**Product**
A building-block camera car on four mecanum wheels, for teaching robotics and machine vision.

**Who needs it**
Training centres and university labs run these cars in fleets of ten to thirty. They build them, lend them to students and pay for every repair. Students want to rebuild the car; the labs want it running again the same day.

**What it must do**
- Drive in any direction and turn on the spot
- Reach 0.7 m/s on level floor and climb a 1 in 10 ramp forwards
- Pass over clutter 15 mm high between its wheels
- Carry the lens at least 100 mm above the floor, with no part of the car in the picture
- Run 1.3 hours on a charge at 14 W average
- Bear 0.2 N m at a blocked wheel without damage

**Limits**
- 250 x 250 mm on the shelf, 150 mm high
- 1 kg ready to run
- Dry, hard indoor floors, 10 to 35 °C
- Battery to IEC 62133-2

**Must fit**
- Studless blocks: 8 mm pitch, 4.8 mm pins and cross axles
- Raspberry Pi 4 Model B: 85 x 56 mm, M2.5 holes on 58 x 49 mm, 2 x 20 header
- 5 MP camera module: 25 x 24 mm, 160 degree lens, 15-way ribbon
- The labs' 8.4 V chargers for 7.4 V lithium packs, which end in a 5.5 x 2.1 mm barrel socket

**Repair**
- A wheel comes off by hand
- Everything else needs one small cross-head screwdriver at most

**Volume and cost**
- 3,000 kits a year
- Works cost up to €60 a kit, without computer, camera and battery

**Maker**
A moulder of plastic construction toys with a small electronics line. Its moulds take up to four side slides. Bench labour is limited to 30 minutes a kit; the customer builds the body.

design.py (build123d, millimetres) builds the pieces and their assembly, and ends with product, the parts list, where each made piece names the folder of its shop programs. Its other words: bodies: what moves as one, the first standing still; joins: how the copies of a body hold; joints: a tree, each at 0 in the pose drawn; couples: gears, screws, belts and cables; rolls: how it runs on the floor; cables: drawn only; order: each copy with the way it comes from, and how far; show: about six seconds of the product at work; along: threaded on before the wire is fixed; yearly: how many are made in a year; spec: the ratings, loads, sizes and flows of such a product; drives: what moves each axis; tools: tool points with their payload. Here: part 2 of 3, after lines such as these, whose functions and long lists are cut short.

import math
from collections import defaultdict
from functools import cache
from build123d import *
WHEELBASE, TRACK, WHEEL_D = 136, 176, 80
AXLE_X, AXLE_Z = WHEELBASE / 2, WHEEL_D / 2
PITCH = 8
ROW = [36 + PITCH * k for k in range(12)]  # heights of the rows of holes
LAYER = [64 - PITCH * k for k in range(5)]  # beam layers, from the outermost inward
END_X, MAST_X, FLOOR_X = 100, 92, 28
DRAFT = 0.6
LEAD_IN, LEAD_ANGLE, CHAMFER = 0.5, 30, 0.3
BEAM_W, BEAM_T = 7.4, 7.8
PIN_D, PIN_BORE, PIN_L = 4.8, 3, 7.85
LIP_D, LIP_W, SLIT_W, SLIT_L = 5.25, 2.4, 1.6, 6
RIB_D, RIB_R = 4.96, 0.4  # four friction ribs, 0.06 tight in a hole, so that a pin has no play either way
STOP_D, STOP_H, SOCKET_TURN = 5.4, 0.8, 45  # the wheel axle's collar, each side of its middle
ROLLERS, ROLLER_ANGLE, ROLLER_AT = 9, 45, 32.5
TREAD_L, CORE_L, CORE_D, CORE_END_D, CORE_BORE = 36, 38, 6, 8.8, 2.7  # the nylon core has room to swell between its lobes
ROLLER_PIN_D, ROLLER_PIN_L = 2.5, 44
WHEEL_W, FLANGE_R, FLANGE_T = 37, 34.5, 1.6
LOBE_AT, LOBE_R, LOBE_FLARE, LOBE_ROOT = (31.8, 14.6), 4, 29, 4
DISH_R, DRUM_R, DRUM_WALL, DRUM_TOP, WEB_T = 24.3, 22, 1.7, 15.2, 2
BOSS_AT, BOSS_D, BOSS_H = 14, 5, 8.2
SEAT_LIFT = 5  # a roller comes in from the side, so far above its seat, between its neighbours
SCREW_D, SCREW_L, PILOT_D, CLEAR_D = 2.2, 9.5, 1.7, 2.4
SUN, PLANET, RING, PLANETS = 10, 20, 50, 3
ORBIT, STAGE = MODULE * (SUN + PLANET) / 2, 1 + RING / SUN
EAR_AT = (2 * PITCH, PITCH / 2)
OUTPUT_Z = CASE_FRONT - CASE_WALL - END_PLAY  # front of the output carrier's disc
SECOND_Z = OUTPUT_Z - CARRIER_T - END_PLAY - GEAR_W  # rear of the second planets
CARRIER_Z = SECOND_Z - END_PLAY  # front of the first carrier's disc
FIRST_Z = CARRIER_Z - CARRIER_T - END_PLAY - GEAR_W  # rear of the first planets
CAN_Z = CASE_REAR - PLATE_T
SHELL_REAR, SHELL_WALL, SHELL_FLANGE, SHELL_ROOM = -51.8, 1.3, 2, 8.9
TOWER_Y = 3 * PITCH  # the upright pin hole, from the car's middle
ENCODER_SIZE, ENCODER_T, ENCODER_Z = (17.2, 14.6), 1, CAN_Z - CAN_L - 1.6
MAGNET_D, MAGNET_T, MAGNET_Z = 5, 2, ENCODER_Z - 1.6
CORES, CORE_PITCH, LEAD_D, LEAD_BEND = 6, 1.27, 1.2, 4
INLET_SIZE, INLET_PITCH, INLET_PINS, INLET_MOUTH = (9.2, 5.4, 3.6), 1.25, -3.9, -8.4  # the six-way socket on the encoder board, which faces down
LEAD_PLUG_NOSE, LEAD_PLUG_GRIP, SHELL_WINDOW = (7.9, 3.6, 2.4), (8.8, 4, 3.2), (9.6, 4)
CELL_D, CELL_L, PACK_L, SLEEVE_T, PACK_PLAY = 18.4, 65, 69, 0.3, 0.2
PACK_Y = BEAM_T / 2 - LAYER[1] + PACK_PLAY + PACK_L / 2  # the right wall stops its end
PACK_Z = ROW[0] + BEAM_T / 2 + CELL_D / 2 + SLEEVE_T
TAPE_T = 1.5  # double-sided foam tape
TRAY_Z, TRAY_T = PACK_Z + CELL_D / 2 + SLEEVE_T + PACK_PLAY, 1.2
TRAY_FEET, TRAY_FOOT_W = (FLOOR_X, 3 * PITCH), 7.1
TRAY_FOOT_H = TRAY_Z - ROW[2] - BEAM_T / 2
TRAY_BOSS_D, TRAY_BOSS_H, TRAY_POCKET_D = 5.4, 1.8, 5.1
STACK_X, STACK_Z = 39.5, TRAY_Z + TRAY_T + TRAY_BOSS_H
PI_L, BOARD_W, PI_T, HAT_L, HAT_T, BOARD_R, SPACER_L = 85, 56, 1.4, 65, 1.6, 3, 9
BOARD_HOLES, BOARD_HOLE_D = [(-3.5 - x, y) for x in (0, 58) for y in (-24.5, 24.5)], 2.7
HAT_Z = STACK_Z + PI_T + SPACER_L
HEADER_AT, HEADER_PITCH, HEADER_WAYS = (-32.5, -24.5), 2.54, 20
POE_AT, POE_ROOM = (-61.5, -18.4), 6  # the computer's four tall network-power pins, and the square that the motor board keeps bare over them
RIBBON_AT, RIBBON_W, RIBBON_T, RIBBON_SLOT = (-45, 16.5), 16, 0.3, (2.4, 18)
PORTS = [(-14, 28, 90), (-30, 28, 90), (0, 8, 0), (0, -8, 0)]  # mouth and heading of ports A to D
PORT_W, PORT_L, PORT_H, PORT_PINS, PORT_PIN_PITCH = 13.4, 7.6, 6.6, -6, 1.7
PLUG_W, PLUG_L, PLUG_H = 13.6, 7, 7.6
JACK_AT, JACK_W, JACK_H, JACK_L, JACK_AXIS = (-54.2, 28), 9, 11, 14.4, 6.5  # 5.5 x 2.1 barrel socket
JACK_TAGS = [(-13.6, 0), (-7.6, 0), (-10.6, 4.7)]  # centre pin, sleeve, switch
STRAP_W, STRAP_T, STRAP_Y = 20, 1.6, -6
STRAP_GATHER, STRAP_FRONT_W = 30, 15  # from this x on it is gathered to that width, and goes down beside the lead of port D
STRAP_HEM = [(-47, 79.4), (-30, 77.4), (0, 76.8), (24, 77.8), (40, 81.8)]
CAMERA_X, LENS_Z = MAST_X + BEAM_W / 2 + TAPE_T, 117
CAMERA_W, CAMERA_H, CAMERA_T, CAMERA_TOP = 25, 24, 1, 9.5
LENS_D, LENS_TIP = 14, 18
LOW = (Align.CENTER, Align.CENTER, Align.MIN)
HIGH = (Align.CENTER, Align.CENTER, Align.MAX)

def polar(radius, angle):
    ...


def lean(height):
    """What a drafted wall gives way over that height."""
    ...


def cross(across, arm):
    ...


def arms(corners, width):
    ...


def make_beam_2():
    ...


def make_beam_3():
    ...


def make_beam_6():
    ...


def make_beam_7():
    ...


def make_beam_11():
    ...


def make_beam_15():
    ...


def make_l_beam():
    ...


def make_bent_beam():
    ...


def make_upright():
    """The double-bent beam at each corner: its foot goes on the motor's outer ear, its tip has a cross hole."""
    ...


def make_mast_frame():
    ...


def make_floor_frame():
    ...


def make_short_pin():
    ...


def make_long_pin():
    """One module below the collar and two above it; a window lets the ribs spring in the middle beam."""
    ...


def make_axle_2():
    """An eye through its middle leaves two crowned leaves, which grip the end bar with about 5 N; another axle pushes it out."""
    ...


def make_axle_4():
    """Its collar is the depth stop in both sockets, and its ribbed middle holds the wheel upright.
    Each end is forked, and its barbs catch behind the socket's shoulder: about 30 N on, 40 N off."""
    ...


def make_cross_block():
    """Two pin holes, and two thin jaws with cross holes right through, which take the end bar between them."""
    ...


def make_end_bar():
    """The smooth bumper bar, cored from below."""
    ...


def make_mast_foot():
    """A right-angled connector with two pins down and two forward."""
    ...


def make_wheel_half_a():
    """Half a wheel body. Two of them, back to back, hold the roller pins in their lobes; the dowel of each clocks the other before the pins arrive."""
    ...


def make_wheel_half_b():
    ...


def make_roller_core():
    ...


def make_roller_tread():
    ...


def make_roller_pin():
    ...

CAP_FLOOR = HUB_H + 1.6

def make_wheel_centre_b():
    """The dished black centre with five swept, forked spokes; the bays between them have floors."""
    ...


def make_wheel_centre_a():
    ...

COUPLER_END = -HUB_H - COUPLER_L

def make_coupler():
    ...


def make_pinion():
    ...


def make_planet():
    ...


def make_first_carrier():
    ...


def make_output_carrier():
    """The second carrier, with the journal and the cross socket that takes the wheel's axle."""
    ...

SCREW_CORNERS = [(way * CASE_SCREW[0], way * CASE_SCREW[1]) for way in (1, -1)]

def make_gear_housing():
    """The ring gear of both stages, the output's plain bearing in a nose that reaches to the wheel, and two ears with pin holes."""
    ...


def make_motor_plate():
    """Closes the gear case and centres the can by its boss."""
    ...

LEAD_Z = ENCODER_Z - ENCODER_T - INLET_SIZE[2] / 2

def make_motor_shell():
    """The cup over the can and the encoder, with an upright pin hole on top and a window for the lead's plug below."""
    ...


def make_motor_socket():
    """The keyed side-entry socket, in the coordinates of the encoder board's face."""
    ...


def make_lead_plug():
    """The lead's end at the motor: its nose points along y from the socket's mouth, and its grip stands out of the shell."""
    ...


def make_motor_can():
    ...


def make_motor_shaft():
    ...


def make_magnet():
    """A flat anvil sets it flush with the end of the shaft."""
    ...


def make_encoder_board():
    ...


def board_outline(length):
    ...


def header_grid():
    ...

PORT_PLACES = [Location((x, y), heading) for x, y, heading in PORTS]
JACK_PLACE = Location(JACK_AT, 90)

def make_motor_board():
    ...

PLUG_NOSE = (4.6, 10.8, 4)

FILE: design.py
def make_port():
    """The six-way block-system motor socket; its mouth is at x = 0."""
    with BuildPart() as port:
        Box(PORT_L, PORT_W, PORT_H, align=(Align.MAX, Align.CENTER, Align.MIN))
        with Locations((0, 0, PLUG_H / 2)):
            Box(*PLUG_NOSE, align=(Align.MAX, Align.CENTER, Align.CENTER), mode=Mode.SUBTRACT)
            with Locations((-2.4, 0, 0)), GridLocations(0, PORT_W, 1, 2):
                Box(5, 0.8, 2.4, mode=Mode.SUBTRACT)  # latch tracks
        with Locations((-PORT_L / 2 - 0.4, 0, PORT_H / 2)), GridLocations(0, PORT_W, 1, 2):
            Box(PORT_L - 2.4, 0.4, PORT_H - 1.8, mode=Mode.SUBTRACT)  # sunken sides
        with Locations((0, 0, PLUG_H / 2 - PLUG_NOSE[2] / 2)):
            Box(PLUG_NOSE[0], 1.4, 0.8, align=(Align.MAX, Align.CENTER, Align.MIN))  # key
        with Locations((PORT_PINS, 0, 0)), GridLocations(0, PORT_PIN_PITCH, 1, CORES):
            Box(0.5, 0.5, HAT_T + 0.8, align=HIGH)
            with Locations((PORT_L / -2 - PORT_PINS - PORT_L / 2, 0, 2.6)):
                Box(0.8, 0.7, 1.6, mode=Mode.SUBTRACT)
    return port.part


def make_plug():
    with BuildPart() as plug:
        Box(PLUG_L, PLUG_W, PLUG_H, align=(Align.MIN, Align.CENTER, Align.MIN))
        fillet(plug.edges().filter_by(Axis.X), 0.6)
        with Locations((PLUG_L - 2.6, 0, PLUG_H)):
            Box(2.4, PLUG_W - 4, 1, mode=Mode.SUBTRACT)  # finger grip
        with Locations((PLUG_L / 2, 0, PLUG_H / 2)), GridLocations(0, PLUG_W, 1, 2):
            Box(PLUG_L, 0.4, 0.3, mode=Mode.SUBTRACT)  # the seam of its two shells
            with Locations((0, 0, -1.2)):
                Box(3, 0.8, 2.4, mode=Mode.SUBTRACT)  # and their catches
        with Locations((PLUG_L, 0, PLUG_H / 2)), GridLocations(0, PLUG_W - 3.4, 1, 2):
            Box(0.6, 0.6, PLUG_H - 2, mode=Mode.SUBTRACT)
        with Locations((0, 0, PLUG_H / 2)):
            Box(PLUG_NOSE[0] - 0.2, PLUG_NOSE[1] + 0.04, PLUG_NOSE[2] + 0.04, align=(Align.MAX, Align.CENTER, Align.CENTER))
        chamfer(plug.edges().group_by(Axis.X)[0], CHAMFER)
        with Locations((0, 0, PLUG_H / 2 - PLUG_NOSE[2] / 2 - 0.1)):
            Box(PLUG_NOSE[0], 1.6, 1, align=(Align.MAX, Align.CENTER, Align.MIN), mode=Mode.SUBTRACT)  # keyway
    return plug.part


JACK_MOUTH = Plane(origin=(0, 0, JACK_AXIS), x_dir=(0, 1, 0), z_dir=(1, 0, 0))
BARREL_D, BARREL_L, BARREL_PIN = 5.5, 9.5, 2.1


def make_power_socket():
    with BuildPart() as socket:
        Box(3.5, JACK_W, JACK_H, align=(Align.MAX, Align.CENTER, Align.MIN))
        Box(JACK_L, JACK_W, JACK_AXIS, align=(Align.MAX, Align.CENTER, Align.MIN))
        with Locations(JACK_MOUTH):
            Cylinder(4, JACK_L, align=HIGH)
            Cylinder(BARREL_D / 2 + 0.45, BARREL_L, align=HIGH, mode=Mode.SUBTRACT)
            with Locations((0, 0, -1)):
                Cylinder(BARREL_PIN / 2, BARREL_L, align=HIGH)
        with Locations(*[Location(at, 0 if at[1] else 90) * Pos(0, 0, 1) for at in JACK_TAGS]):
            Box(2.3, 0.8, 4.2, align=HIGH)
    return socket.part


POWER_PLUG_AT, POWER_PLUG_DROP = 8, 11


def make_power_plug():
    """The battery's angled 5.5 x 2.1 plug. The car runs only with it plugged in."""
    with BuildPart() as plug:
        Cylinder(4.4, POWER_PLUG_AT + 4.4, align=LOW)
        fillet(plug.edges().filter_by(GeomType.CIRCLE).sort_by(Axis.Z)[-1], 2)
        Cylinder(BARREL_D / 2, BARREL_L - 0.5, align=HIGH)
        Cylinder(BARREL_PIN / 2 - 0.02, BARREL_L, align=HIGH, mode=Mode.SUBTRACT)
        with Locations(Plane(origin=(0, 0, POWER_PLUG_AT), z_dir=(0, -1, 0))):
            Cone(3.4, 2.4, POWER_PLUG_DROP, align=LOW)
    return plug.part


HEADER_BASE, HEADER_PIN, HEADER_SOCKET_H = 2.5, 0.64, 5.7


def make_header_socket():
    with BuildPart() as socket:
        Box(HEADER_WAYS * HEADER_PITCH, 2 * HEADER_PITCH, HEADER_SOCKET_H, align=HIGH)
        with header_grid():
            Box(0.6, 0.4, HAT_T + 0.4, align=LOW)
            with Locations((0, 0, -0.4)):
                Box(HEADER_PIN - 0.02, HEADER_PIN, SPACER_L, align=HIGH, mode=Mode.SUBTRACT)
    return socket.part


SPACER_THREAD, BOARD_SCREW_L, TRAY_SCREW_L = 2.5, 5, 8


def make_spacer():
    with BuildPart() as spacer:
        with BuildSketch():
            RegularPolygon(2.5, 6, major_radius=False)
            Circle(SPACER_THREAD / 2, mode=Mode.SUBTRACT)
        extrude(amount=SPACER_L)
    return spacer.part


def pan_screw(thread, length, head, high, point):
    with BuildPart() as screw:
        with BuildSketch(Plane.XZ):
            Polygon((0, -length), (point[0], -length), (thread / 2, point[1] - length), (thread / 2, 0), (head / 2, 0), (head / 2, high / 2), (head / 3, high), (0, high), align=None)
        revolve()
        with BuildSketch(Plane.XY.offset(high)):
            add(cross(thread, thread / 4))
        extrude(amount=-high * 0.6, mode=Mode.SUBTRACT)
    return screw.part


def make_board_screw():
    return pan_screw(SPACER_THREAD, BOARD_SCREW_L, 5, 2.1, (0.95, 0.3))


def make_tray_screw():
    """Its small head has room to follow the computer's holes in the tray's pocket."""
    return pan_screw(SPACER_THREAD, TRAY_SCREW_L, 4.5, 1.8, (0.95, 0.3))


def make_tapping_screw():
    return pan_screw(SCREW_D, SCREW_L, 4.2, 1.8, (0.2, 1.8))


# ---------------------------------------------------------------- computer, a bought unit
def block(length, width, height):
    with BuildPart() as part:
        Box(length, width, height, align=LOW)
    return part.part


PI_END = -PI_L - 2.8  # the mouths of the tall sockets
USB_H, CARD_SIZE = 15.6, (15, 11, 0.8)
SMALL_PARTS = [(-20, 24), (-32.5, 25.5), (-66.5, 25), (-64, 19), (-8, 16), (-14, 18), (-58, 2)]  # capacitors and coils on its top
UNDER_PARTS = [(x, y) for x in (-12, -17, -24, -37, -48) for y in (-19, 25)]


def make_computer_board():
    with BuildPart() as board:
        extrude(board_outline(PI_L), PI_T)
        with Locations(HEADER_AT), header_grid():
            Box(HEADER_PIN, HEADER_PIN, 1.3, align=HIGH)  # soldered legs
        with Locations((-70.5, -17.75), (-73, 1), (-73, 19)), GridLocations(2.5, 2.5, 2, 4):
            Box(HEADER_PIN, HEADER_PIN, 1.3, align=HIGH)
        with Locations(POE_AT), GridLocations(HEADER_PITCH, HEADER_PITCH, 2, 2):
            Box(HEADER_PIN, HEADER_PIN, 1.3, align=HIGH)
        with Locations((0, 0, PI_T)), Locations(*SMALL_PARTS):
            Box(2, 1.6, 1.1, align=LOW)
        with Locations(*UNDER_PARTS):
            Box(1.6, 0.8, 0.8, align=HIGH)
        with Locations((-7.6, 0)):
            Box(11.4, 12.2, 1.3, align=HIGH)  # card holder
        with Locations((-5, 0, -0.15)):
            Box(CARD_SIZE[0], CARD_SIZE[1] - 0.06, CARD_SIZE[2], align=HIGH, mode=Mode.SUBTRACT)  # its springs grip the card's edges
    return board.part


def make_memory_card():
    return block(*CARD_SIZE)


def make_usb_socket():
    """A double type A socket; its mouths are at x = 0."""
    with BuildPart() as socket:
        Box(17.3, 13.2, USB_H, align=(Align.MIN, Align.CENTER, Align.MIN))
        fillet(socket.edges().filter_by(Axis.X), 0.5)
        with Locations((0, 0, 3.8), (0, 0, 12.2)):
            Box(18, 12.3, 5, mode=Mode.SUBTRACT)
            with Locations((4.9, 0, 1.1)):
                Box(8.4, 11, 1.8)  # tongue
        for side in (Plane.XZ.offset(6.6), Plane.XZ.offset(-6.35)):
            with BuildSketch(side):
                with Locations((5, 3.8), (5, 12.2)):
                    RectangleRounded(6, 2.8, 0.5)
                    with Locations((-0.5, 0)):
                        SlotOverall(5.6, 1.3, mode=Mode.SUBTRACT)  # spring fingers in their windows
                with Locations((12, 3), (12, 12.4)):
                    Circle(0.6)  # dimples
                with Locations((7, 8.4)):
                    SlotOverall(8, 1.4)  # bead
                with Locations((16.2, 9)):
                    Rectangle(2.2, 2.4)  # the back plate's tab
            extrude(amount=-0.25, mode=Mode.SUBTRACT)
    return socket.part


def make_network_socket():
    with BuildPart() as socket:
        Box(21.2, 16, 13.5, align=(Align.MIN, Align.CENTER, Align.MIN))
        with Locations((0, 0, 7.6)):
            Box(26, 11.8, 7, mode=Mode.SUBTRACT)
        with Locations((0, 0, 3)):
            Box(22, 6, 3, mode=Mode.SUBTRACT)
        seams = [((0, 13), (21.2, 13)), ((8, 13), (11, 10.4)), ((11, 10.4), (17.6, 10.4)), ((17.6, 10.4), (20.6, 13))]  # the shield's top laps over its sides
        for side in (Plane.XZ.offset(8), Plane.XZ.offset(-7.8)):
            with BuildSketch(side):
                for corners in seams:
                    add(arms(corners, 0.3))
            extrude(amount=-0.2, mode=Mode.SUBTRACT)
    return socket.part


def small_socket(width, height, radius, bevel=0):
    with BuildSketch() as mouth:
        Rectangle(width, height, align=(Align.CENTER, Align.MIN))
        if bevel:
            chamfer(mouth.vertices().group_by(Axis.Y)[0], bevel)
        fillet(mouth.vertices(), radius)
    with BuildPart() as socket:
        extrude(Plane.XZ * mouth.sketch, 7.4)
        with BuildSketch(Plane.XZ):
            add(offset(mouth.sketch, -0.3, mode=Mode.PRIVATE))
            with Locations((0, height / 2)):
                Rectangle(width - 2.4, 0.7, mode=Mode.SUBTRACT)
        extrude(amount=6, mode=Mode.SUBTRACT)
    return socket.part


def make_usb_c_socket():
    return small_socket(8.9, 3.2, 1.3)


def make_video_socket():
    return small_socket(6.5, 3, 0.7, bevel=1.1)


def make_audio_socket():
    with BuildPart() as socket:
        Box(7, 12, 6, align=(Align.CENTER, Align.MAX, Align.MIN))
        with Locations(Plane(origin=(0, 0, 3), z_dir=(0, 1, 0))):
            Cylinder(2.9, 2.5, align=LOW)
            Cylinder(1.8, 20, mode=Mode.SUBTRACT)
    return socket.part


def make_ribbon_socket():
    """An upright 15-way socket for 1 mm ribbon."""
    with BuildPart() as socket:
        Box(3.4, 21, 5.5, align=LOW)
        with Locations((0, 0, 1.5)):
            Box(RIBBON_T - 0.04, RIBBON_W + 0.2, 5, align=LOW, mode=Mode.SUBTRACT)
    return socket.part


def pin_header(ways):
    with BuildPart() as header:
        Box(ways * HEADER_PITCH, 2 * HEADER_PITCH, HEADER_BASE, align=LOW)
        with GridLocations(HEADER_PITCH, HEADER_PITCH, ways, 2):
            Box(HEADER_PIN, HEADER_PIN, HEADER_BASE + 5.8, align=LOW)
    return header.part


def make_header():
    return pin_header(HEADER_WAYS)


def make_poe_header():
    return pin_header(2)


def make_processor():
    with BuildPart() as chip:
        Box(15, 15, 1, align=LOW)
        Box(12.6, 12.6, 2.4, align=LOW)
    return chip.part


def make_memory():
    return block(10, 14.5, 1)


def make_radio():
    return block(10.7, 13, 1.7)


# ---------------------------------------------------------------- battery, a bought unit; z runs along the cells
def pack_section(more):
    with BuildSketch() as section:
        SlotCenterToCenter(CELL_D, CELL_D + 2 * more)
    return section.sketch


def make_sleeve():
    with BuildPart() as sleeve:
        extrude(pack_section(SLEEVE_T), PACK_L / 2, both=True)
        fillet(sleeve.edges().filter_by(Plane.XY), 0.8)
        extrude(pack_section(0), PACK_L / 2 - 0.5, both=True, mode=Mode.SUBTRACT)
        extrude(pack_section(-2.6), PACK_L, both=True, mode=Mode.SUBTRACT)
    return sleeve.part


def make_cell():
    with BuildPart() as cell:
        Cylinder(CELL_D / 2 - 0.02, CELL_L, align=LOW)
        fillet(cell.edges().filter_by(GeomType.CIRCLE), 0.5)
    return cell.part


PAPER_T = 0.5


def make_end_paper():
    with BuildPart() as paper:
        extrude(pack_section(0), PAPER_T)
    return paper.part


def make_protection_board():
    with BuildPart() as board:
        extrude(pack_section(-1.5), 0.8)
        with GridLocations(9, 0, 3, 1):
            Box(5, 4, PACK_L - 1 - CELL_L - 2 * PAPER_T, align=LOW)  # switches and their controller
    return board.part


def make_camera_tape():
    return block(2 * PITCH, 2 * PITCH - 1, TAPE_T)


# ---------------------------------------------------------------- tray
TRAY_SCREWS = [(STACK_X + x, y) for x, y in BOARD_HOLES]
TRAY_PEGS = [(math.copysign(TRAY_FEET[0], x), math.copysign(TRAY_FEET[1], y)) for x, y in TRAY_SCREWS]


def tray_peg():
    """A slit peg along z from the face of a beam. It has the taper of the pin hole, and is as tight in it as a pin's ribs."""
    with BuildPart() as peg:
        Cone(RIB_D / 2 + lean(BEAM_T / 2), RIB_D / 2 - lean(BEAM_T / 2), BEAM_T, align=LOW)
        chamfer(peg.edges().group_by(Axis.Z)[-1], CHAMFER)
        with BuildSketch():
            Rectangle(SLIT_W, PITCH)
        extrude(amount=BEAM_T, taper=-DRAFT, mode=Mode.SUBTRACT)
    return peg.part


def make_tray():
    """An insulating plate that bridges the battery. Its feet stand on the two cross beams and plug into them, so that neither boards nor strap bear on the cells;
    two ribs and two lugs keep the pack in its place."""
    shoulder = CELL_D / 2 + math.sqrt((TRAY_Z - PACK_Z)**2 - (TRAY_Z - PACK_Z - TRAY_FOOT_H)**2)
    pack_end = PACK_Y + PACK_L / 2 + PACK_PLAY
    with BuildSketch() as feet:
        for corners in zip(TRAY_PEGS, TRAY_SCREWS):
            add(arms(corners, TRAY_FOOT_W))
    with BuildPart() as tray:
        with BuildSketch():
            Rectangle(2 * TRAY_FEET[0], 2 * TRAY_FEET[1] + TRAY_FOOT_W - 1)
            add(feet.sketch)
        extrude(amount=TRAY_T)
        extrude(feet.sketch, -TRAY_FOOT_H, taper=DRAFT)
        with BuildSketch():
            with GridLocations(2 * shoulder + TRAY_T - LEAD_IN, 0, 2, 1):
                Rectangle(TRAY_T, 2 * (pack_end + TRAY_T))
            with Locations((0, pack_end + TRAY_T / 2)), GridLocations(CELL_D, 0, 2, 1):
                Rectangle(5, TRAY_T)
        extrude(amount=-TRAY_FOOT_H, taper=DRAFT)
        chamfer([e for e in tray.edges().group_by(Axis.Z)[0] if e.geom_type == GeomType.LINE and abs(e.center().X) < shoulder and e.length > 4 and e.center().Y < pack_end + LEAD_IN], LEAD_IN)
        with Locations(*TRAY_PEGS), Locations(Pos(0, 0, -TRAY_FOOT_H) * Rot(180, 0, 0)):
            add(tray_peg())
            with Locations((0, 0, -TRAY_T)):
                Cone(PIN_BORE / 2 - lean(BEAM_T + TRAY_T), PIN_BORE / 2, BEAM_T + TRAY_T, align=LOW, mode=Mode.SUBTRACT)
                Cone(PIN_D / 2, PIN_D / 2 - lean(TRAY_FOOT_H), TRAY_FOOT_H, align=HIGH, mode=Mode.SUBTRACT)  # the foot is cored from above
        with Locations(*TRAY_SCREWS):
            with Locations((0, 0, TRAY_T)):
                Cylinder(TRAY_BOSS_D / 2, TRAY_BOSS_H, align=LOW)
            Cylinder(BOARD_HOLE_D / 2, TRAY_T + TRAY_BOSS_H, align=LOW, mode=Mode.SUBTRACT)
            Cone(TRAY_POCKET_D / 2 + lean(TRAY_FOOT_H), TRAY_POCKET_D / 2, TRAY_FOOT_H, align=HIGH, mode=Mode.SUBTRACT)
    return tray.part


# ---------------------------------------------------------------- straps, drawn in the car's x and z; their z runs to the right
def strap_bundle():
    """What the straps lie snug on: the floor frames, the tall sockets and the plugs."""
    floor, edge, rear, front = ROW[0] - BEAM_T / 2, FLOOR_X + 2 * PITCH + BEAM_T / 2, STACK_X + PI_END, STACK_X + PLUG_L
    usb, plug = STACK_Z + PI_T + USB_H, HAT_Z + HAT_T + PLUG_H
    with BuildSketch() as bundle:
        Polygon((-edge, floor), (edge, floor), (front, plug), (0, plug - 0.2), (rear, usb), align=None)
        fillet([v for v in bundle.vertices() if abs(v.X) > 1], 1)
        fillet([v for v in bundle.vertices() if abs(v.X) < 1], 900)
    return bundle.sketch


def strap_layer(layer):
    """The band round floor, battery and boards, in its first or second layer. At the front it passes to the right of the motor lead, which stays free."""
    beside = STRAP_Y - PORTS[3][1] + CORES * CORE_PITCH / 2 + 0.5
    edges = [[(-AXLE_X, near), (STRAP_GATHER, near), (STACK_X + PLUG_L - 1, far), (AXLE_X, far)] for near, far in ((-STRAP_W / 2, beside), (STRAP_W / 2, beside + STRAP_FRONT_W))]
    with BuildPart() as band:
        extrude(offset(strap_bundle(), (layer + 1) * STRAP_T, mode=Mode.PRIVATE), 2 * STRAP_W, both=True)
        extrude(offset(strap_bundle(), layer * STRAP_T, mode=Mode.PRIVATE) if layer else strap_bundle(), 2 * STRAP_W, both=True, mode=Mode.SUBTRACT)
        with BuildSketch(Plane.XZ):
            Polygon(*edges[0], *edges[1][::-1], align=None)
        extrude(amount=LENS_Z, both=True, mode=Mode.INTERSECT)
    return band.part


def make_long_strap():
    with BuildPart() as strap:
        with BuildSketch(Plane.XY.offset(STRAP_W / 2 - 0.5)):
            with BuildLine():
                Spline(*STRAP_HEM)
                Polyline(STRAP_HEM[-1], (STRAP_HEM[-1][0], LENS_Z), (STRAP_HEM[0][0], LENS_Z), STRAP_HEM[0])
            make_face()
            add(offset(strap_bundle(), STRAP_T - 0.2, mode=Mode.PRIVATE), mode=Mode.INTERSECT)
        extrude(amount=STRAP_T, dir=(0, 0, 1))
        add(strap_layer(0))
        with Locations((-FLOOR_X, ROW[0])):
            Box(2, 2 * PITCH, 4 * STRAP_W, mode=Mode.SUBTRACT)  # where its ends meet
    return strap.part


def make_short_strap():
    with BuildPart() as strap:
        add(strap_layer(1))
        with Locations((0, ROW[3])):
            Box(WHEELBASE, WHEEL_D, 4 * STRAP_W, align=(Align.CENTER, Align.MIN, Align.CENTER), mode=Mode.SUBTRACT)
    return strap.part


# ---------------------------------------------------------------- camera, a bought unit
def make_camera_board():
    with BuildPart() as board:
        with BuildSketch():
            with Locations((0, CAMERA_TOP)):
                RectangleRounded(CAMERA_W, CAMERA_H, 1.5, align=(Align.CENTER, Align.MAX))
            with Locations((0, CAMERA_TOP - 8.25)), GridLocations(21, 12.5, 2, 2):
                Circle(1, mode=Mode.SUBTRACT)
        extrude(amount=CAMERA_T)
        with Locations((9.6, 5, CAMERA_T), (9.6, -4.4, CAMERA_T), (-9.6, 4.6, CAMERA_T)):
            Box(1.6, 2.4, 0.8, align=LOW)  # capacitors and regulators beside the holder
    return board.part


def make_lens():
    """The fluted M12 holder with the lens barrel screwed into it."""
    with BuildPart() as lens:
        with BuildSketch(Plane.XY.offset(CAMERA_T)):
            RectangleRounded(13.8, 13.8, 1)
            SlotOverall(21, 3.6)
        extrude(amount=3.4)
        with BuildSketch(Plane.XY.offset(CAMERA_T + 3.4)):
            Circle(6.8)
            with PolarLocations(6.9, 20):
                Circle(0.55, mode=Mode.SUBTRACT)
        extrude(amount=4.8)
        with BuildSketch(Plane.XZ):
            thread = [(5.9 - 0.25 * (k % 2), 9.5 + 0.25 * k) for k in range(7)]  # M12 x 0.5, drawn as rings
            Polygon((0, 9), (5.9, 9), *thread, (5.4, 11.2), (5.4, 12.6), (LENS_D / 2 - 0.3, 12.6), (LENS_D / 2, 12.9), (LENS_D / 2, LENS_TIP - 2),
                    (LENS_D / 2 - 0.5, LENS_TIP - 1.5), (0, LENS_TIP - 1.5), align=None)
        revolve()
    return lens.part


def make_lens_glass():
    with BuildPart() as glass:
        with BuildSketch(Plane.XZ):
            with BuildLine():
                Polyline((0, LENS_TIP), (0, LENS_TIP - 1.5), (5.8, LENS_TIP - 1.5))
                RadiusArc((5.8, LENS_TIP - 1.5), (0, LENS_TIP), -12)
            make_face()
        revolve()
    return glass.part


CAMERA_FOOT, RIBBON_OFF = CAMERA_TOP - CAMERA_H, CAMERA_T + 1.2


def make_camera_socket():
    with BuildPart() as socket:
        with Locations((0, CAMERA_FOOT + 0.5, CAMERA_T)):
            Box(19.6, 5.4, 2.2, align=(Align.CENTER, Align.MIN, Align.MIN))
            Box(21, 1.4, 2.6, align=(Align.CENTER, Align.MIN, Align.MIN))  # latch
        with Locations((0, CAMERA_FOOT + 0.5, RIBBON_OFF)):
            Box(RIBBON_W + 0.2, 8, RIBBON_T - 0.04, mode=Mode.SUBTRACT)
    return socket.part


RIBBON_ARCH = [(97.6, 94), (93, 89.4), (85, 88.4), (78, 88.8), (68, 92.6), (56, 101.6), (44, 110), (30, 113), (14, 109), (2.4, 99), (-3.8, 89), (-5.6, 80)]


def make_ribbon():
    """From the camera back through the mast, over an arch and down through the motor board, in the car's coordinates."""
    head, tail, side = (CAMERA_X + RIBBON_OFF, LENS_Z + CAMERA_FOOT), (STACK_X + RIBBON_AT[0], HAT_Z + HAT_T), RIBBON_AT[1]
    arch = Edge.make_spline([Vector(p) for p in (head, *RIBBON_ARCH, tail)], tangents=[Vector(0, -1), Vector(0, -1)], scale=False)
    with BuildPart() as ribbon:
        with BuildSketch(Plane.XZ):
            with BuildLine():
                ends = []
                for off in (-RIBBON_T / 2, RIBBON_T / 2):
                    face = Spline([arch @ (k / 40) + (arch % (k / 40)).cross(Vector(0, 0, off)) for k in range(41)])
                    ends.append((Line(face @ 0, face @ 0 + Vector(0, 4.4)) @ 1, Line(face @ 1, ((face @ 1).X, STACK_Z + PI_T + 1.6)) @ 1))
                for a, b in zip(*ends):
                    Line(a, b)
            make_face()
        extrude(amount=2 * RIBBON_W, both=True)
        with BuildSketch():
            with BuildLine():
                for edge in (-RIBBON_W / 2, RIBBON_W / 2):
                    Line((END_X + PITCH, edge), (AXLE_X + PITCH, edge))
                    Bezier((AXLE_X + PITCH, edge), (AXLE_X - 2 * PITCH, edge), (3 * PITCH, side + edge), (0, side + edge))
                    Line((0, side + edge), (-PITCH, side + edge))
                Line((END_X + PITCH, -RIBBON_W / 2), (END_X + PITCH, RIBBON_W / 2))
                Line((-PITCH, side - RIBBON_W / 2), (-PITCH, side + RIBBON_W / 2))
            make_face()
        extrude(amount=LENS_Z + PITCH, dir=(0, 0, 1), mode=Mode.INTERSECT)
    return ribbon.part


# ---------------------------------------------------------------- where each copy lies, what holds it, and when it goes in
PLACES, BODIES, JOINS, JOINTS, COUPLES, ORDER = defaultdict(list), defaultdict(list, chassis=[]), [], [], [], []
UP, DOWN, AHEAD, ASTERN, ACROSS = (0, 0, 1), (0, 0, -1), (1, 0, 0), (-1, 0, 0), (0, 1, 0)
RIGHT, LEFT, ENDS = -1, 1, (1, -1)


def put(piece, place, body="chassis"):
    PLACES[piece].append(Location(place))
    BODIES[body].append(copy := f"{piece}-{len(PLACES[piece])}")
    return copy


def join(copy, others, how):
    JOINS.extend([copy, other, how] for other in others)
    return copy


def step(steps, copies, way=None, travel=3 * PITCH, **more):
    steps.append({"put": [copies] if isinstance(copies, str) else list(copies), **({"from": list(way), "travel": travel} if way else {}), **more})


def group(steps, name):
    steps.append({"group": name, "steps": []})
    return steps[-1]["steps"]


def hinge(name, on, place, way=ACROSS):
    JOINTS.append({"name": name, "type": "hinge", "on": on, "moves": name, "at": list(place.position), "axis": list(way)})
    return name


def in_wall(x, layer, z, side, way=1, up=1):
    """A beam that stands in a layer of a side wall, with its first hole at x, z."""
    return Plane(origin=(x, side * LAYER[layer], z), x_dir=(way, 0, 0), z_dir=(0, -way * up, 0))


def pin(piece, at, way, *beams):
    """A pin with its collar at that place; a long pin's long end points that way. Its lips catch in the beams at its ends; a beam in its middle sits on its ribs."""
    copy = put(piece, Plane(origin=at, x_dir=AHEAD if way[1] else ACROSS, z_dir=way))
    join(copy, beams[1:-1], "press")
    return join(copy, beams[:1] + beams[1:][-1:], "snap")


def wall_pin(piece, x, layer, z, side, *beams, way=1):
    """A pin with its collar on the outer face of that layer."""
    return pin(piece, (x, side * (LAYER[layer] + PITCH / 2), z), (0, side * way, 0), *beams)


def on_axle(end, side, y):
    """On a wheel's axis, seen from outside: x to the right, y up."""
    return Location(Plane(origin=(end * AXLE_X, side * y, AXLE_Z), x_dir=(-side, 0, 0), z_dir=(0, side, 0)))


CORNERS = {(1, RIGHT): "front right", (-1, RIGHT): "rear right", (1, LEFT): "front left", (-1, LEFT): "rear left"}
LOBE_ANGLES = {"front right": 104, "rear right": 94, "front left": 89, "rear left": 86}
CENTRE_ANGLES = {"front right": 241, "rear right": 0, "front left": 4, "rear left": 245}
MOTORS, OUTPUTS, INLETS, TYRES, ROTORS = {}, {}, {}, {}, {}


def wheel_turn(end, side):
    return LOBE_ANGLES[CORNERS[end, side]] - end * side * math.degrees(math.atan2(LOBE_AT[1], LOBE_AT[0]))


def build_motor(end, side):
    """Filled from behind: two planetary stages, the can with its encoder, the shell. Its lead is plugged in on the car."""
    name, at, turn, behind = CORNERS[end, side], on_axle(end, side, LAYER[1]), wheel_turn(end, side), (0, -side, 0)
    wheel, carrier, rotor = hinge(f"{name} wheel", "chassis", at), hinge(f"{name} carrier", "chassis", at), hinge(f"{name} rotor", "chassis", at)
    steps = group(ORDER, f"{name} motor")
    step(steps, housing := put("Gear housing", at))
    step(steps, output := put("Output carrier", at * Pos(0, 0, OUTPUT_Z) * Rot(0, 0, turn), wheel), behind)
    middle = put("First carrier", at * Pos(0, 0, CARRIER_Z) * Rot(0, 0, turn * STAGE), carrier)
    pinion = put("Pinion", at * Pos(0, 0, FIRST_Z) * Rot(0, 0, turn * STAGE**2), rotor)
    for stage, z, rider, angle, sun, driver in ((2, SECOND_Z, wheel, turn, middle, carrier), (1, FIRST_Z, carrier, turn * STAGE, pinion, rotor)):
        planets = []
        for k in range(PLANETS):
            orbit = angle + 360 * k / PLANETS
            place = at * Pos(*polar(ORBIT, orbit), z) * Rot(0, 0, 180 / PLANET + orbit * (1 - RING / PLANET))
            body = hinge(f"{name} planet {stage}{'abc'[k]}", rider, place)
            planets.append(put("Planet", place, body))
            COUPLES.append({"follows": body, "drive": rider, "ratio": -RING / PLANET, "between": [planets[-1], housing], "planet": True})
        COUPLES.append({"follows": driver, "drive": rider, "ratio": STAGE, "between": [sun, planets[0]], "planet": True})
        step(steps, planets, behind)
        if stage == 2:
            step(steps, middle, behind)
    step(steps, plate := put("Motor plate", at * Pos(0, 0, CAN_Z)), behind)
    can, shaft = put("Motor can", at * Pos(0, 0, CAN_Z)), put("Motor shaft", at * Pos(0, 0, CAN_Z) * Rot(0, 0, turn * STAGE**2), rotor)
    unit = group(steps, f"{name} can")
    step(unit, [can, shaft])
    step(unit, join(pinion, [shaft], "press"), (0, side, 0))
    encoder, face = group(unit, f"{name} encoder"), at * Pos(0, 0, ENCODER_Z) * Rot(0, 180, 0)
    step(encoder, board := join(put("Encoder board", face), [can], "solder"))
    step(encoder, socket := join(put("Motor socket", face * Pos(0, 0, ENCODER_T)), [board], "solder"), behind)
    INLETS[socket] = face * Pos(0, INLET_MOUTH, ENCODER_Z - LEAD_Z)
    step(unit, f"@{name} encoder", behind)
    step(unit, join(put("Encoder magnet", at * Pos(0, 0, MAGNET_Z), rotor), [shaft], "glue"), behind)
    step(steps, f"@{name} can", behind)
    step(steps, shell := put("Motor shell", at), behind, 5 * PITCH)
    step(steps, [put("Tapping screw", at * Pos(*corner, CAN_Z - SHELL_FLANGE) * Rot(180, 0, 0)) for corner in SCREW_CORNERS], behind, 6 * PITCH)
    MOTORS[end, side], OUTPUTS[end, side], ROTORS[name] = (housing, shell), output, [can, shaft]


def build_floor():
    frames, fences = {}, {}
    for end in ENDS:
        x = end * FLOOR_X
        frames[end] = put("Floor frame", Location((x, 0, ROW[0]), 90))
        tie = put("Grey beam 11", Location((x, -5 * PITCH, ROW[1]), 90))
        fence = fences[end] = put("Grey beam 7", Location((x, -3 * PITCH, ROW[2]), 90))
        steps = group(ORDER, f"floor {end}")
        step(steps, frames[end])
        step(steps, [pin("Black pin", (x, way * 5 * PITCH, ROW[0] + PITCH / 2), UP, frames[end], tie) for way in ENDS], UP)
        step(steps, tie, UP)
        step(steps, [pin("Black pin", (x, way * 2 * PITCH, ROW[1] + PITCH / 2), UP, tie, fence) for way in ENDS], UP)
        step(steps, fence, UP)
    step(ORDER, "@floor 1")
    step(ORDER, "@floor -1", UP)
    return frames, fences


def build_wall(side, frames):
    """A side wall, layer by layer from the floor frames outward. Apart from a few pins and the right one's spacers, the two walls are the same, turned half round."""
    out, way, word = (0, side, 0), -side, "left" if side == LEFT else "right"
    white = put("White beam 15", in_wall(-52 * way, 0, ROW[2], side, way, way))
    grey = put("Grey beam 7", in_wall(-20 * way, 0, ROW[1], side, way, way))
    black = put("Black beam 3", in_wall(-4 * way, 0, ROW[0], side, way))
    low, high, links, bents, spacers = {}, {}, {}, {}, {}
    for end in ENDS:
        housing = MOTORS[end, side][0]
        corner = put("Grey L beam", in_wall(end * 52, 2, ROW[0], side, -end, -1))
        low[end], high[end] = (put("Grey beam 6", in_wall(end * 4, 1, z, side, end, end * way)) for z in ROW[:2])
        bents[end] = put("Bent beam", in_wall(end * 60, 1, ROW[2], side, end))
        links[end] = put("Grey beam 3", in_wall(end * 36, 0, ROW[1], side, end))
        step(ORDER, [wall_pin("Grey pin", end * 20, 3, ROW[0], side, frames[end], corner), wall_pin("Blue pin", end * 36, 3, ROW[0], side, frames[end], corner, low[end])], out)
        step(ORDER, corner, out)
        step(ORDER, [wall_pin("Black pin", end * 44, 2, ROW[0], side, corner, low[end]), wall_pin("Black pin", end * 52, 2, ROW[0], side, corner, housing),
                     wall_pin("Blue pin", end * 52, 2, ROW[1], side, corner, housing, links[end]), wall_pin("Blue pin", end * 52, 2, ROW[2], side, corner, bents[end], white)], out)
        step(ORDER, low[end], out)
        step(ORDER, f"@{CORNERS[end, side]} motor", out, 10 * PITCH)
        steps = group(ORDER, f"{CORNERS[end, side]} bend")
        step(steps, bents[end])
        step(steps, wall_pin("Black pin", end * 36, 1, ROW[2], side, bents[end], white), out)
        if side == RIGHT:
            spacers[end] = put("White beam 2", in_wall(end * 36, 2, ROW[2], side, end))
            step(steps, wall_pin("Blue pin", end * 44, 1, ROW[2], side, white, bents[end], spacers[end], way=-1), out)
            step(steps, spacers[end], (0, -side, 0))
        step(ORDER, f"@{CORNERS[end, side]} bend", out, 4 * PITCH)
    steps = group(ORDER, f"{word} middle row")
    step(steps, grey)
    step(steps, [wall_pin("Black pin", end * x, 1, ROW[1], side, high[end], grey) for end in ENDS for x in (4, 20)], (0, -side, 0))
    for end in ENDS:
        step(steps, high[end], (0, -side, 0))
        step(steps, [wall_pin("Black pin", end * x, 1, ROW[1], side, high[end], links[end]) for x in (36, 44)], out)
        step(steps, links[end], out)
    step(ORDER, f"@{word} middle row", out)
    step(ORDER, [wall_pin("Black pin", x * way, 1, ROW[0], side, low[way if x > 0 else -way], black) for x in ((-4, 4, 12) if side == LEFT else (-4, 4))], out)
    step(ORDER, black, out)
    step(ORDER, white, out)
    return spacers

def build_end(end):
    """Two uprights on the motors' outer ears, the bumper between them, and a cross beam over the motors."""
    x, foot, middle = end * END_X, end * (AXLE_X + EAR_AT[0]), (ROW[3] + ROW[4]) / 2
    uprights = {side: put("Upright", in_wall(foot, 0, ROW[1], side, end)) for side in (RIGHT, LEFT)}
    steps = group(ORDER, f"bumper {end}")
    step(steps, bar := put("End bar", Location((x - end * PITCH, 0, middle), 90)))
    for side in (RIGHT, LEFT):
        step(steps, holder := put("Cross block", in_wall(x, 1, middle, side, -end)), (end, 0, 0))
        step(steps, join(put("Red axle", Pos(x - end * PITCH, side * LAYER[1], middle)), [bar], "press"), UP)
        step(steps, [wall_pin("Black pin", x, 1, z, side, holder, uprights[side]) for z in ROW[3:5]], (0, side, 0))
    for side in (RIGHT, LEFT):
        step(ORDER, [wall_pin("Black pin", foot, 1, z, side, MOTORS[end, side][0], uprights[side]) for z in ROW[:2]], (0, side, 0))
        step(ORDER, uprights[side], (0, side, 0))
        if side == RIGHT:
            step(ORDER, f"@bumper {end}", path=[[0, PITCH + 1, 0], [0, 0, 4 * PITCH]])
    tie = put("Grey beam 7", Location((end * AXLE_X, -TOWER_Y, ROW[4]), 90))
    risers = [put("Grey beam 7", Location((AXLE_X, -TOWER_Y, ROW[3]), 90))] if end > 0 else []  # it seats the mast's beam on the motors
    pins = [pin("Blue pin", (end * AXLE_X, side * TOWER_Y, ROW[4] - PITCH / 2), DOWN, MOTORS[end, side][1], *risers, tie) for side in (RIGHT, LEFT)]
    if risers:
        steps = group(ORDER, "riser")
        step(steps, risers)
        step(steps, pins, UP)
    step(ORDER, "@riser" if risers else pins, UP)
    step(ORDER, tie, UP)
    return tie


def build_gate(spacers):
    """The white frame over the battery's end, whose tan pins fence the boards."""
    steps = group(ORDER, "gate")
    step(steps, top := put("White beam 15", in_wall(-52, 4, ROW[4], RIGHT, up=-1)))
    step(steps, [join(wall_pin("Tan long pin", x, 4, ROW[4], RIGHT, top, way=-1), [top], "press") for x in (-52, 44)], (0, RIGHT, 0))  # they sit on their ribs, and their lips stop them coming right out
    for end in ENDS:
        angle = put("White L beam", in_wall(end * 36, 3, ROW[4], RIGHT, -end))
        step(steps, [wall_pin("Black pin", end * x, 4, ROW[4], RIGHT, top, angle) for x in (4, 36)], (0, RIGHT, 0))
        step(steps, angle, (0, RIGHT, 0))
        step(steps, wall_pin("Black pin", end * 36, 3, ROW[2], RIGHT, angle, spacers[end]), (0, RIGHT, 0))
    step(ORDER, "@gate", path=[[0, PITCH + 1, 0], [0, 0, 5 * PITCH]])


def build_mast(tie):
    steps = group(ORDER, "mast")
    step(steps, frame := put("Mast frame", Plane(origin=(MAST_X, 0, ROW[8]), x_dir=UP, z_dir=AHEAD)))
    low, middle, top = (put("Tan beam 3", Location((MAST_X, -PITCH, z), 90)) for z in (ROW[6], ROW[9], ROW[10]))
    step(steps, [pin("Tan long pin", (MAST_X, y, ROW[11] - PITCH / 2), DOWN, frame, top, middle) for y in (-PITCH, PITCH)], path=[[0, 0, -PITCH - 1], [2 * PITCH, 0, 0]])
    step(steps, top, path=[[0, 0, -2 * PITCH - 1], [2 * PITCH, 0, 0]])
    step(steps, middle, path=[[0, 0, -PITCH - 1], [2 * PITCH, 0, 0]])
    step(steps, [pin("Tan pin", (MAST_X, y, ROW[5] + PITCH / 2), UP, frame, low) for y in (-PITCH, PITCH)], path=[[0, 0, PITCH + 1], [2 * PITCH, 0, 0]])
    step(steps, low, path=[[0, 0, PITCH + 1], [2 * PITCH, 0, 0]])
    feet = [put("Mast foot", Plane(origin=(MAST_X - PITCH, y, ROW[5]), x_dir=ASTERN, z_dir=ACROSS)) for y in (-2 * PITCH, 2 * PITCH)]
    step(steps, [join(foot, [frame, tie], "snap") for foot in feet], ASTERN)
    camera = Location(Plane(origin=(CAMERA_X, 0, LENS_Z), x_dir=ACROSS, z_dir=AHEAD))
    parts = [put(piece, camera) for piece in ("Camera board", "Lens", "Lens glass", "Camera socket")]
    step(steps, join(put("Camera tape", camera * Pos(0, ROW[10] - PITCH / 2 - LENS_Z, -TAPE_T)), [top, middle, parts[0]], "glue"), AHEAD)
    join(parts[1], [parts[0], parts[2]], "glue")
    join(parts[3], parts[:1], "solder")
    step(steps, parts, AHEAD)
    step(ORDER, "@mast", UP)
    return parts[-1]


def build_battery(frames):
    at = Location(Plane(origin=(0, PACK_Y, PACK_Z), x_dir=AHEAD, z_dir=(0, -1, 0)))
    inside = PACK_L / 2 - 0.5 - PAPER_T
    parts = [put("Battery sleeve", at), *[put(cell, at * Pos(way * CELL_D / 2, 0, inside - CELL_L)) for cell, way in zip(("Front cell", "Rear cell"), ENDS)],
             put("End paper", at * Pos(0, 0, inside)), put("End paper", at * Pos(0, 0, -inside - PAPER_T)), put("Protection board", at * Pos(0, 0, -inside))]
    step(ORDER, parts, UP, 5 * PITCH)
    join(parts[0], frames.values(), "rests")  # the tray and the right wall shut it in


def build_stack(fences):
    """The computer on its tray, the motor board on its header and spacers, and the straps round them. The stack lifts off as one, and frees the battery."""
    under, hat = Pos(STACK_X, 0, STACK_Z), Pos(STACK_X, 0, HAT_Z)
    top, deck = under * Pos(0, 0, PI_T), hat * Pos(0, 0, HAT_T)
    computer = {piece: [put(piece, top * Pos(x, y)) for x, y in spots] for piece, spots in {
        "USB socket": [(PI_END, 1), (PI_END, 19)], "Network socket": [(PI_END, -17.75)], "USB-C socket": [(-11.2, 29.2)], "Video socket": [(-26, 29.2), (-39.5, 29.2)],
        "Audio socket": [(-54, 28)], "Ribbon socket": [RIBBON_AT, (-4, 0)], "Header": [HEADER_AT], "PoE header": [POE_AT], "Processor": [(-29.25, -4.5)], "Memory": [(-45, -4.5)], "Radio": [(-12, -14.5)]}.items()}
    steps = group(ORDER, "motor board")
    step(steps, driver := put("Motor board", hat))
    step(steps, socket := join(put("Header socket", hat * Pos(HEADER_AT)), [driver], "solder"), DOWN)
    join(socket, computer["Header"], "press")  # its contacts spring on the pins
    step(steps, ports := [join(put("Motor port", deck * place), [driver], "solder") for place in PORT_PLACES], UP)
    step(steps, jack := join(put("Power socket", deck * JACK_PLACE), [driver], "solder"), UP)
    steps = group(ORDER, "stack")
    fitted = sum(computer.values(), [])
    step(steps, [board := join(put("Computer board", under), fitted, "solder"), *fitted])
    step(steps, join(put("Memory card", under * Pos(-5, 0, -0.15 - CARD_SIZE[2])), [board], "press"), AHEAD)  # it slides in under spring contacts
    step(steps, join(put("Tray", Pos(0, 0, TRAY_Z)), fences.values(), "press"), DOWN)
    step(steps, [put("Spacer", top * Pos(hole)) for hole in BOARD_HOLES], UP)
    step(steps, [put("Tray screw", Pos(*hole, TRAY_Z) * Rot(180, 0, 0)) for hole in TRAY_SCREWS], DOWN)
    step(steps, ribbon := join(put("Ribbon", Pos()), computer["Ribbon socket"][:1], "clamp"), in_place="threaded")
    step(steps, "@motor board", UP)
    step(steps, [put("Board screw", deck * Pos(hole)) for hole in BOARD_HOLES], UP)
    step(ORDER, "@stack", UP, 5 * PITCH)
    plugs = [join(put("Motor plug", deck * place), [port], "press") for place, port in zip(PORT_PLACES, ports)]  # each has a latch
    step(ORDER, plugs[:2], ACROSS)
    step(ORDER, plugs[2:], path=[[PITCH - 2, 0, 0], [0, 0, 3 * PITCH]])
    step(ORDER, [join(put("Lead plug", place), [socket], "press") for socket, place in INLETS.items()], DOWN, PITCH)  # its contacts spring on the pins
    around = Plane(origin=(0, STRAP_Y, 0), x_dir=AHEAD, z_dir=(0, -1, 0))
    step(ORDER, join(long := put("Long strap", around), [FRAMES[1], computer["USB socket"][0]], "tie"), in_place="tied")
    step(ORDER, join(put("Short strap", around), [long], "tie"), in_place="tied")  # hook on loop
    return ribbon, jack, deck


def build_wheel(end, side):
    """Stacked on the coupler from one side. The inner half grips each roller as it is pressed in, so that none has to be held."""
    name, hand, out = CORNERS[end, side], "A" if end * side > 0 else "B", (0, side, 0)
    wheel, inward, centre = f"{name} wheel", (0, -side, 0), on_axle(end, side, TRACK / 2)
    at, TYRES[wheel] = centre * Rot(0, 0, wheel_turn(end, side)), []
    halves = [put(f"Wheel half {hand}", place, wheel) for place in (at * Rot(180, 0, 0), at)]
    steps = group(ORDER, wheel)
    step(steps, coupler := put("Coupler", at, wheel))
    step(steps, halves[0], out, WHEEL_W)
    for k in range(ROLLERS):
        place = at * Rot(0, 0, 360 * k / ROLLERS) * Pos(ROLLER_AT, 0) * Rot(-end * side * (90 - ROLLER_ANGLE), 0, 0)
        along = list(Plane(place).z_dir)
        body = hinge(f"{name} roller {k + 1}", wheel, place, along)
        parts = group(steps, body)
        step(parts, core := put("Roller core", place, body))
        step(parts, tread := join(put("Roller tread", place, body), [core], "overmould"), along, CORE_L)  # it is shot round the core, not slid on
        step(parts, join(put("Roller pin", place, wheel), halves, "press"), along, ROLLER_PIN_L + 2)
        step(steps, f"@{body}", path=[[0, side * SEAT_LIFT, 0], list(Plane(place).x_dir * ROLLER_AT)])
        TYRES[wheel].append(tread)
    step(steps, halves[1], out, WHEEL_W)
    step(steps, [put("Tapping screw", at * Pos(*polar(BOSS_AT, -end * side * (30 + 120 * k)), WEB_T), wheel) for k in range(3)], out, WHEEL_W)
    step(steps, put(f"Wheel centre {hand}", centre * Rot(0, 0, CENTRE_ANGLES[name]), wheel), out)
    step(steps, put("Centre screw", at * Pos(0, 0, CAP_FLOOR), wheel), out)
    step(steps, join(put("Wheel axle", at * Pos(0, 0, COUPLER_END) * Rot(0, 0, SOCKET_TURN), wheel), [coupler, OUTPUTS[end, side]], "snap"), inward)
    step(ORDER, f"@{wheel}", out, WHEEL_W)


for corner_at in CORNERS:
    build_motor(*corner_at)
FRAMES, FENCES = build_floor()
GATE_FEET = build_wall(RIGHT, FRAMES)
build_wall(LEFT, FRAMES)
FRONT_TIE = build_end(1)
build_end(-1)
build_battery(FRAMES)
build_gate(GATE_FEET)
RIBBON, JACK, DECK = build_stack(FENCES)
join(RIBBON, [build_mast(FRONT_TIE)], "clamp")
for corner_at in CORNERS:
    build_wheel(*corner_at)
POWER_PLUG = DECK * JACK_PLACE * Location(JACK_MOUTH)
step(ORDER, join(put("Power plug", POWER_PLUG), [JACK], "press"), ACROSS)  # the socket's leaf spring holds it


# ---------------------------------------------------------------- leads
def flat_lead(stations):
    """The six cores of a motor lead through stations of place, heading and the direction of its width."""
    cores, last = [[] for _ in range(CORES)], None
    for at, heading, width in stations:
        heading = Vector(heading).normalized()
        width = (Vector(width) - heading * heading.dot(Vector(width))).normalized()
        last = width = -width if last is not None and width.dot(last) < 0 else width
        for k, core in enumerate(cores):
            core.append(["chassis", [round(v, 2) for v in Vector(at) + width * CORE_PITCH * (k - (CORES - 1) / 2)], [round(v, 3) for v in heading]])
    return [{"d": LEAD_D, "finish": "black plastic", "through": core} for core in cores]


def from_plug(port):
    plane = Plane(DECK * PORT_PLACES[port] * Pos(PLUG_L, 0, PLUG_H / 2))
    return plane.origin, plane.x_dir, plane.y_dir


def into_motor(end, side):
    """Up into the plug under the motor."""
    return [((end * AXLE_X, side * (LAYER[1] + LEAD_Z), AXLE_Z + INLET_MOUTH - LEAD_PLUG_GRIP[1]), UP, AHEAD)]


def under_motor(end, side):
    """Down between floor and motor with a quarter twist, which brings each core to its own pin, and round under the motor's far end."""
    return [((end * 47, side * 36, 55), (end * 0.6, -side * 0.45, -0.7), (end * 0.8, -side * 0.1, 0.7)), ((end * 52, side * 31.5, 43), (0, -side * 0.1, -1), (end, -side, 0)),
            ((end * 52, side * 31, 30), DOWN, ACROSS), ((end * 59, side * 29, 23), (end, -side * 0.5, 0), ACROSS),
            ((end * AXLE_X, side * 14.5, 23), (0, -side, 0), AHEAD), *into_motor(end, side)]


def across_to_motor(end):
    return [((end * 57, 10, 23), (end, -0.15, 0), ACROSS), ((end * AXLE_X, -5.3, 23), (0, -1, 0), AHEAD), *into_motor(end, RIGHT)]


PLUG_Z, FLOOR_Z = HAT_Z + HAT_T + PLUG_H / 2, ROW[0] - BEAM_T / 2
LEADS = [
    [from_plug(0), ((27, 41, 71), (0.35, 0.3, -0.9), AHEAD), ((36, 41, 62.5), (0.9, -0.1, -0.45), (0.4, 0.3, 0.8)), *under_motor(1, LEFT)],
    [from_plug(1), ((4, 44, 74), (-0.8, 0.5, -0.3), (0.5, 0.4, -0.7)), ((-12, 46, 69), (-1, 0, -0.27), DOWN), ((-33, 43, 63.5), (-1, -0.25, -0.3), (0, -0.3, -1)), *under_motor(-1, LEFT)],
    [from_plug(2), ((53, 8.6, PLUG_Z - 7), DOWN, ACROSS), ((53, 18, 36), DOWN, ACROSS), ((46, 18, FLOOR_Z - 2.6), ASTERN, ACROSS), ((20, 18, FLOOR_Z - 4), ASTERN, (0, 1, 0.5)),
     ((-14, 16, FLOOR_Z - 1), ASTERN, ACROSS), ((-38, 13, FLOOR_Z - 1), ASTERN, ACROSS), *across_to_motor(-1)],
    [from_plug(3), ((STACK_X + PLUG_L + LEAD_BEND, -8, PLUG_Z - LEAD_BEND), DOWN, ACROSS), ((53, -8, 58), DOWN, ACROSS), ((53, -14, 31), (0, -0.3, -1), ACROSS), ((46, -17, 24.4), (-1, -0.3, -0.1), ACROSS),
     ((28, -22, 23.8), ASTERN, (0, 0.4, -1)),
     ((7, -22, 23.8), ASTERN, DOWN), ((-1, -21, 31.5), UP, ASTERN), ((-1, -16, 36), ACROSS, ASTERN), ((-1, 3, 36), ACROSS, ASTERN), ((-1, 8, 31.5), DOWN, ASTERN),
     ((7, 8, 23.8), AHEAD, DOWN), ((34, 9, 23.8), AHEAD, (0, -0.5, -1)), *across_to_motor(1)]]
BATTERY_LEAD = [((-6, PACK_Y + PACK_L / 2, 46), ACROSS), ((-13, 33, 46.5), (-0.5, 1, 0.05)), ((-16, 46, 51.5), (0.2, 0.8, 0.55)), ((0, 56.5, 59), AHEAD), ((11.5, 45.5, 56), (0, -1, -0.27)),
                ((0, 34.5, 53), ASTERN), (POWER_PLUG * Pos(0, -POWER_PLUG_DROP, POWER_PLUG_AT), UP)]

if __name__ == "__main__":
    def copies(piece, shape):
        return [place * shape for place in PLACES[piece]]

    assembly = Compound(children=[
        *copies("White beam 15", make_beam_15()),  # White beam 15
        *copies("Grey beam 11", make_beam_11()),  # Grey beam 11
        *copies("Grey beam 7", make_beam_7()),  # Grey beam 7
        *copies("Grey beam 6", make_beam_6()),  # Grey beam 6
        *copies("Grey beam 3", make_beam_3()),  # Grey beam 3
        *copies("Black beam 3", make_beam_3()),  # Black beam 3
        *copies("Tan beam 3", make_beam_3()),  # Tan beam 3
        *copies("White beam 2", make_beam_2()),  # White beam 2
        *copies("White L beam", make_l_beam()),  # White L beam
        *copies("Grey L beam", make_l_beam()),  # Grey L beam
        *copies("Bent beam", make_bent_beam()),  # Bent beam
        *copies("Upright", make_upright()),  # Upright
        *copies("Floor frame", make_floor_frame()),  # Floor frame
        *copies("Mast frame", make_mast_frame()),  # Mast frame
        *copies("Mast foot", make_mast_foot()),  # Mast foot
        *copies("Cross block", make_cross_block()),  # Cross block
        *copies("End bar", make_end_bar()),  # End bar
        *copies("Tray", make_tray()),  # Tray
        *copies("Black pin", make_short_pin()),  # Black pin
        *copies("Grey pin", make_short_pin()),  # Grey pin
        *copies("Tan pin", make_short_pin()),  # Tan pin
        *copies("Blue pin", make_long_pin()),  # Blue pin
        *copies("Tan long pin", make_long_pin()),  # Tan long pin
        *copies("Red axle", make_axle_2()),  # Red axle
        *copies("Wheel axle", make_axle_4()),  # Wheel axle
        *copies("Wheel half A", make_wheel_half_a()),  # Wheel half A
        *copies("Wheel half B", make_wheel_half_b()),  # Wheel half B
        *copies("Wheel centre A", make_wheel_centre_a()),  # Wheel centre A
        *copies("Wheel centre B", make_wheel_centre_b()),  # Wheel centre B
        *copies("Roller core", make_roller_core()),  # Roller core
        *copies("Roller tread", make_roller_tread()),  # Roller tread
        *copies("Roller pin", make_roller_pin()),  # Roller pin
        *copies("Coupler", make_coupler()),  # Coupler
        *copies("Gear housing", make_gear_housing()),  # Gear housing
        *copies("Output carrier", make_output_carrier()),  # Output carrier
        *copies("First carrier", make_first_carrier()),  # First carrier
        *copies("Planet", make_planet()),  # Planet
        *copies("Pinion", make_pinion()),  # Pinion
        *copies("Motor plate", make_motor_plate()),  # Motor plate
        *copies("Motor shell", make_motor_shell()),  # Motor shell
        *copies("Encoder board", make_encoder_board()),  # Encoder board
        *copies("Motor board", make_motor_board()),  # Motor board
        *copies("Motor can", make_motor_can()),  # Motor can
        *copies("Motor shaft", make_motor_shaft()),  # Motor shaft
        *copies("Encoder magnet", make_magnet()),  # Encoder magnet
        *copies("Tapping screw", make_tapping_screw()),  # Tapping screw
        *copies("Centre screw", make_tapping_screw()),  # Centre screw
        *copies("Motor socket", make_motor_socket()),  # Motor socket
        *copies("Lead plug", make_lead_plug()),  # Lead plug
        *copies("Tray screw", make_tray_screw()),  # Tray screw
        *copies("Board screw", make_board_screw()),  # Board screw
        *copies("Spacer", make_spacer()),  # Spacer
        *copies("Header socket", make_header_socket()),  # Header socket
        *copies("Motor port", make_port()),  # Motor port
        *copies("Motor plug", make_plug()),  # Motor plug
        *copies("Power socket", make_power_socket()),  # Power socket
        *copies("Power plug", make_power_plug()),  # Power plug
        *copies("Computer board", make_computer_board()),  # Computer board
        *copies("USB socket", make_usb_socket()),  # USB socket
        *copies("Network socket", make_network_socket()),  # Network socket
        *copies("USB-C socket", make_usb_c_socket()),  # USB-C socket
        *copies("Video socket", make_video_socket()),  # Video socket
        *copies("Audio socket", make_audio_socket()),  # Audio socket
        *copies("Ribbon socket", make_ribbon_socket()),  # Ribbon socket
        *copies("Header", make_header()),  # Header
        *copies("PoE header", make_poe_header()),  # PoE header
        *copies("Processor", make_processor()),  # Processor
        *copies("Memory", make_memory()),  # Memory
        *copies("Radio", make_radio()),  # Radio
        *copies("Memory card", make_memory_card()),  # Memory card
        *copies("Battery sleeve", make_sleeve()),  # Battery sleeve
        *copies("Front cell", make_cell()),  # Front cell
        *copies("Rear cell", make_cell()),  # Rear cell
        *copies("End paper", make_end_paper()),  # End paper
        *copies("Protection board", make_protection_board()),  # Protection board
        *copies("Camera tape", make_camera_tape()),  # Camera tape
        *copies("Long strap", make_long_strap()),  # Long strap
        *copies("Short strap", make_short_strap()),  # Short strap
        *copies("Camera board", make_camera_board()),  # Camera board
        *copies("Lens", make_lens()),  # Lens
        *copies("Lens glass", make_lens_glass()),  # Lens glass
        *copies("Camera socket", make_camera_socket()),  # Camera socket
        *copies("Ribbon", make_ribbon()),  # Ribbon
    ])

ABS, ACETAL, NYLON = "ABS", "acetal (POM)", "PA6"
WHITE, GREY, BLACK, TAN = "#f4f4f2 plastic", "#b4b8bf plastic", "#141416 plastic", "#ead9a0 plastic"
YELLOW, BLUE, RED, GREEN = "#ffc933 plastic", "#1f66e0 plastic", "#d8322a plastic", "#2f8a4a plastic"
MOTOR = "small brushed DC motor 130 with flatted front shaft and rear shaft, 7.4 V, 12000 rpm, 2.4 W, stall 7 mN m at 1.4 A"
COMPUTER = "Raspberry Pi 4 Model B single-board computer, 5 V 4 W"
BATTERY = "lithium-ion battery pack 7.4 V 2600 mAh 5C, two 18650 cells with protection board and thermistor"
CAMERA = "camera module OV5647, 5 MP, 160 degree lens, 3.3 V 0.8 W"
MOTOR_RPM, MOTOR_RATED, MOTOR_STALL, GEAR_EFFICIENCY = 12000, 0.0014, 0.007, 0.8  # N m
TURN = math.pi * WHEEL_D


def made(folder, material, finish):
    return {"folder": folder, "material": material, "finish": finish}


def bought(what, material, finish, grams, **more):
    return {"bought": what, "material": material, "finish": finish, "grams": grams, **more}


product = {
    "name": "Building-block mecanum camera car",
    "yearly": 3000,
    "pieces": {
        "White beam 15": made("beam_15", ABS, WHITE),
        "Grey beam 11": made("beam_11", ABS, GREY),
        "Grey beam 7": made("beam_7", ABS, GREY),
        "Grey beam 6": made("beam_6", ABS, GREY),
        "Grey beam 3": made("beam_3", ABS, GREY),
        "Black beam 3": made("beam_3", ABS, BLACK),
        "Tan beam 3": made("beam_3", ABS, TAN),
        "White beam 2": made("beam_2", ABS, WHITE),
        "White L beam": made("l_beam", ABS, WHITE),
        "Grey L beam": made("l_beam", ABS, GREY),
        "Bent beam": made("bent_beam", ABS, WHITE),
        "Upright": made("upright", ABS, WHITE),
        "Floor frame": made("floor_frame", ABS, GREY),
        "Mast frame": made("mast_frame", ABS, GREY),
        "Mast foot": made("mast_foot", ACETAL, GREY),
        "Cross block": made("cross_block", ABS, BLACK),
        "End bar": made("end_bar", ABS, WHITE),
        "Tray": made("tray", ABS, BLACK),
        "Black pin": made("short_pin", ACETAL, BLACK),
        "Grey pin": made("short_pin", ACETAL, GREY),
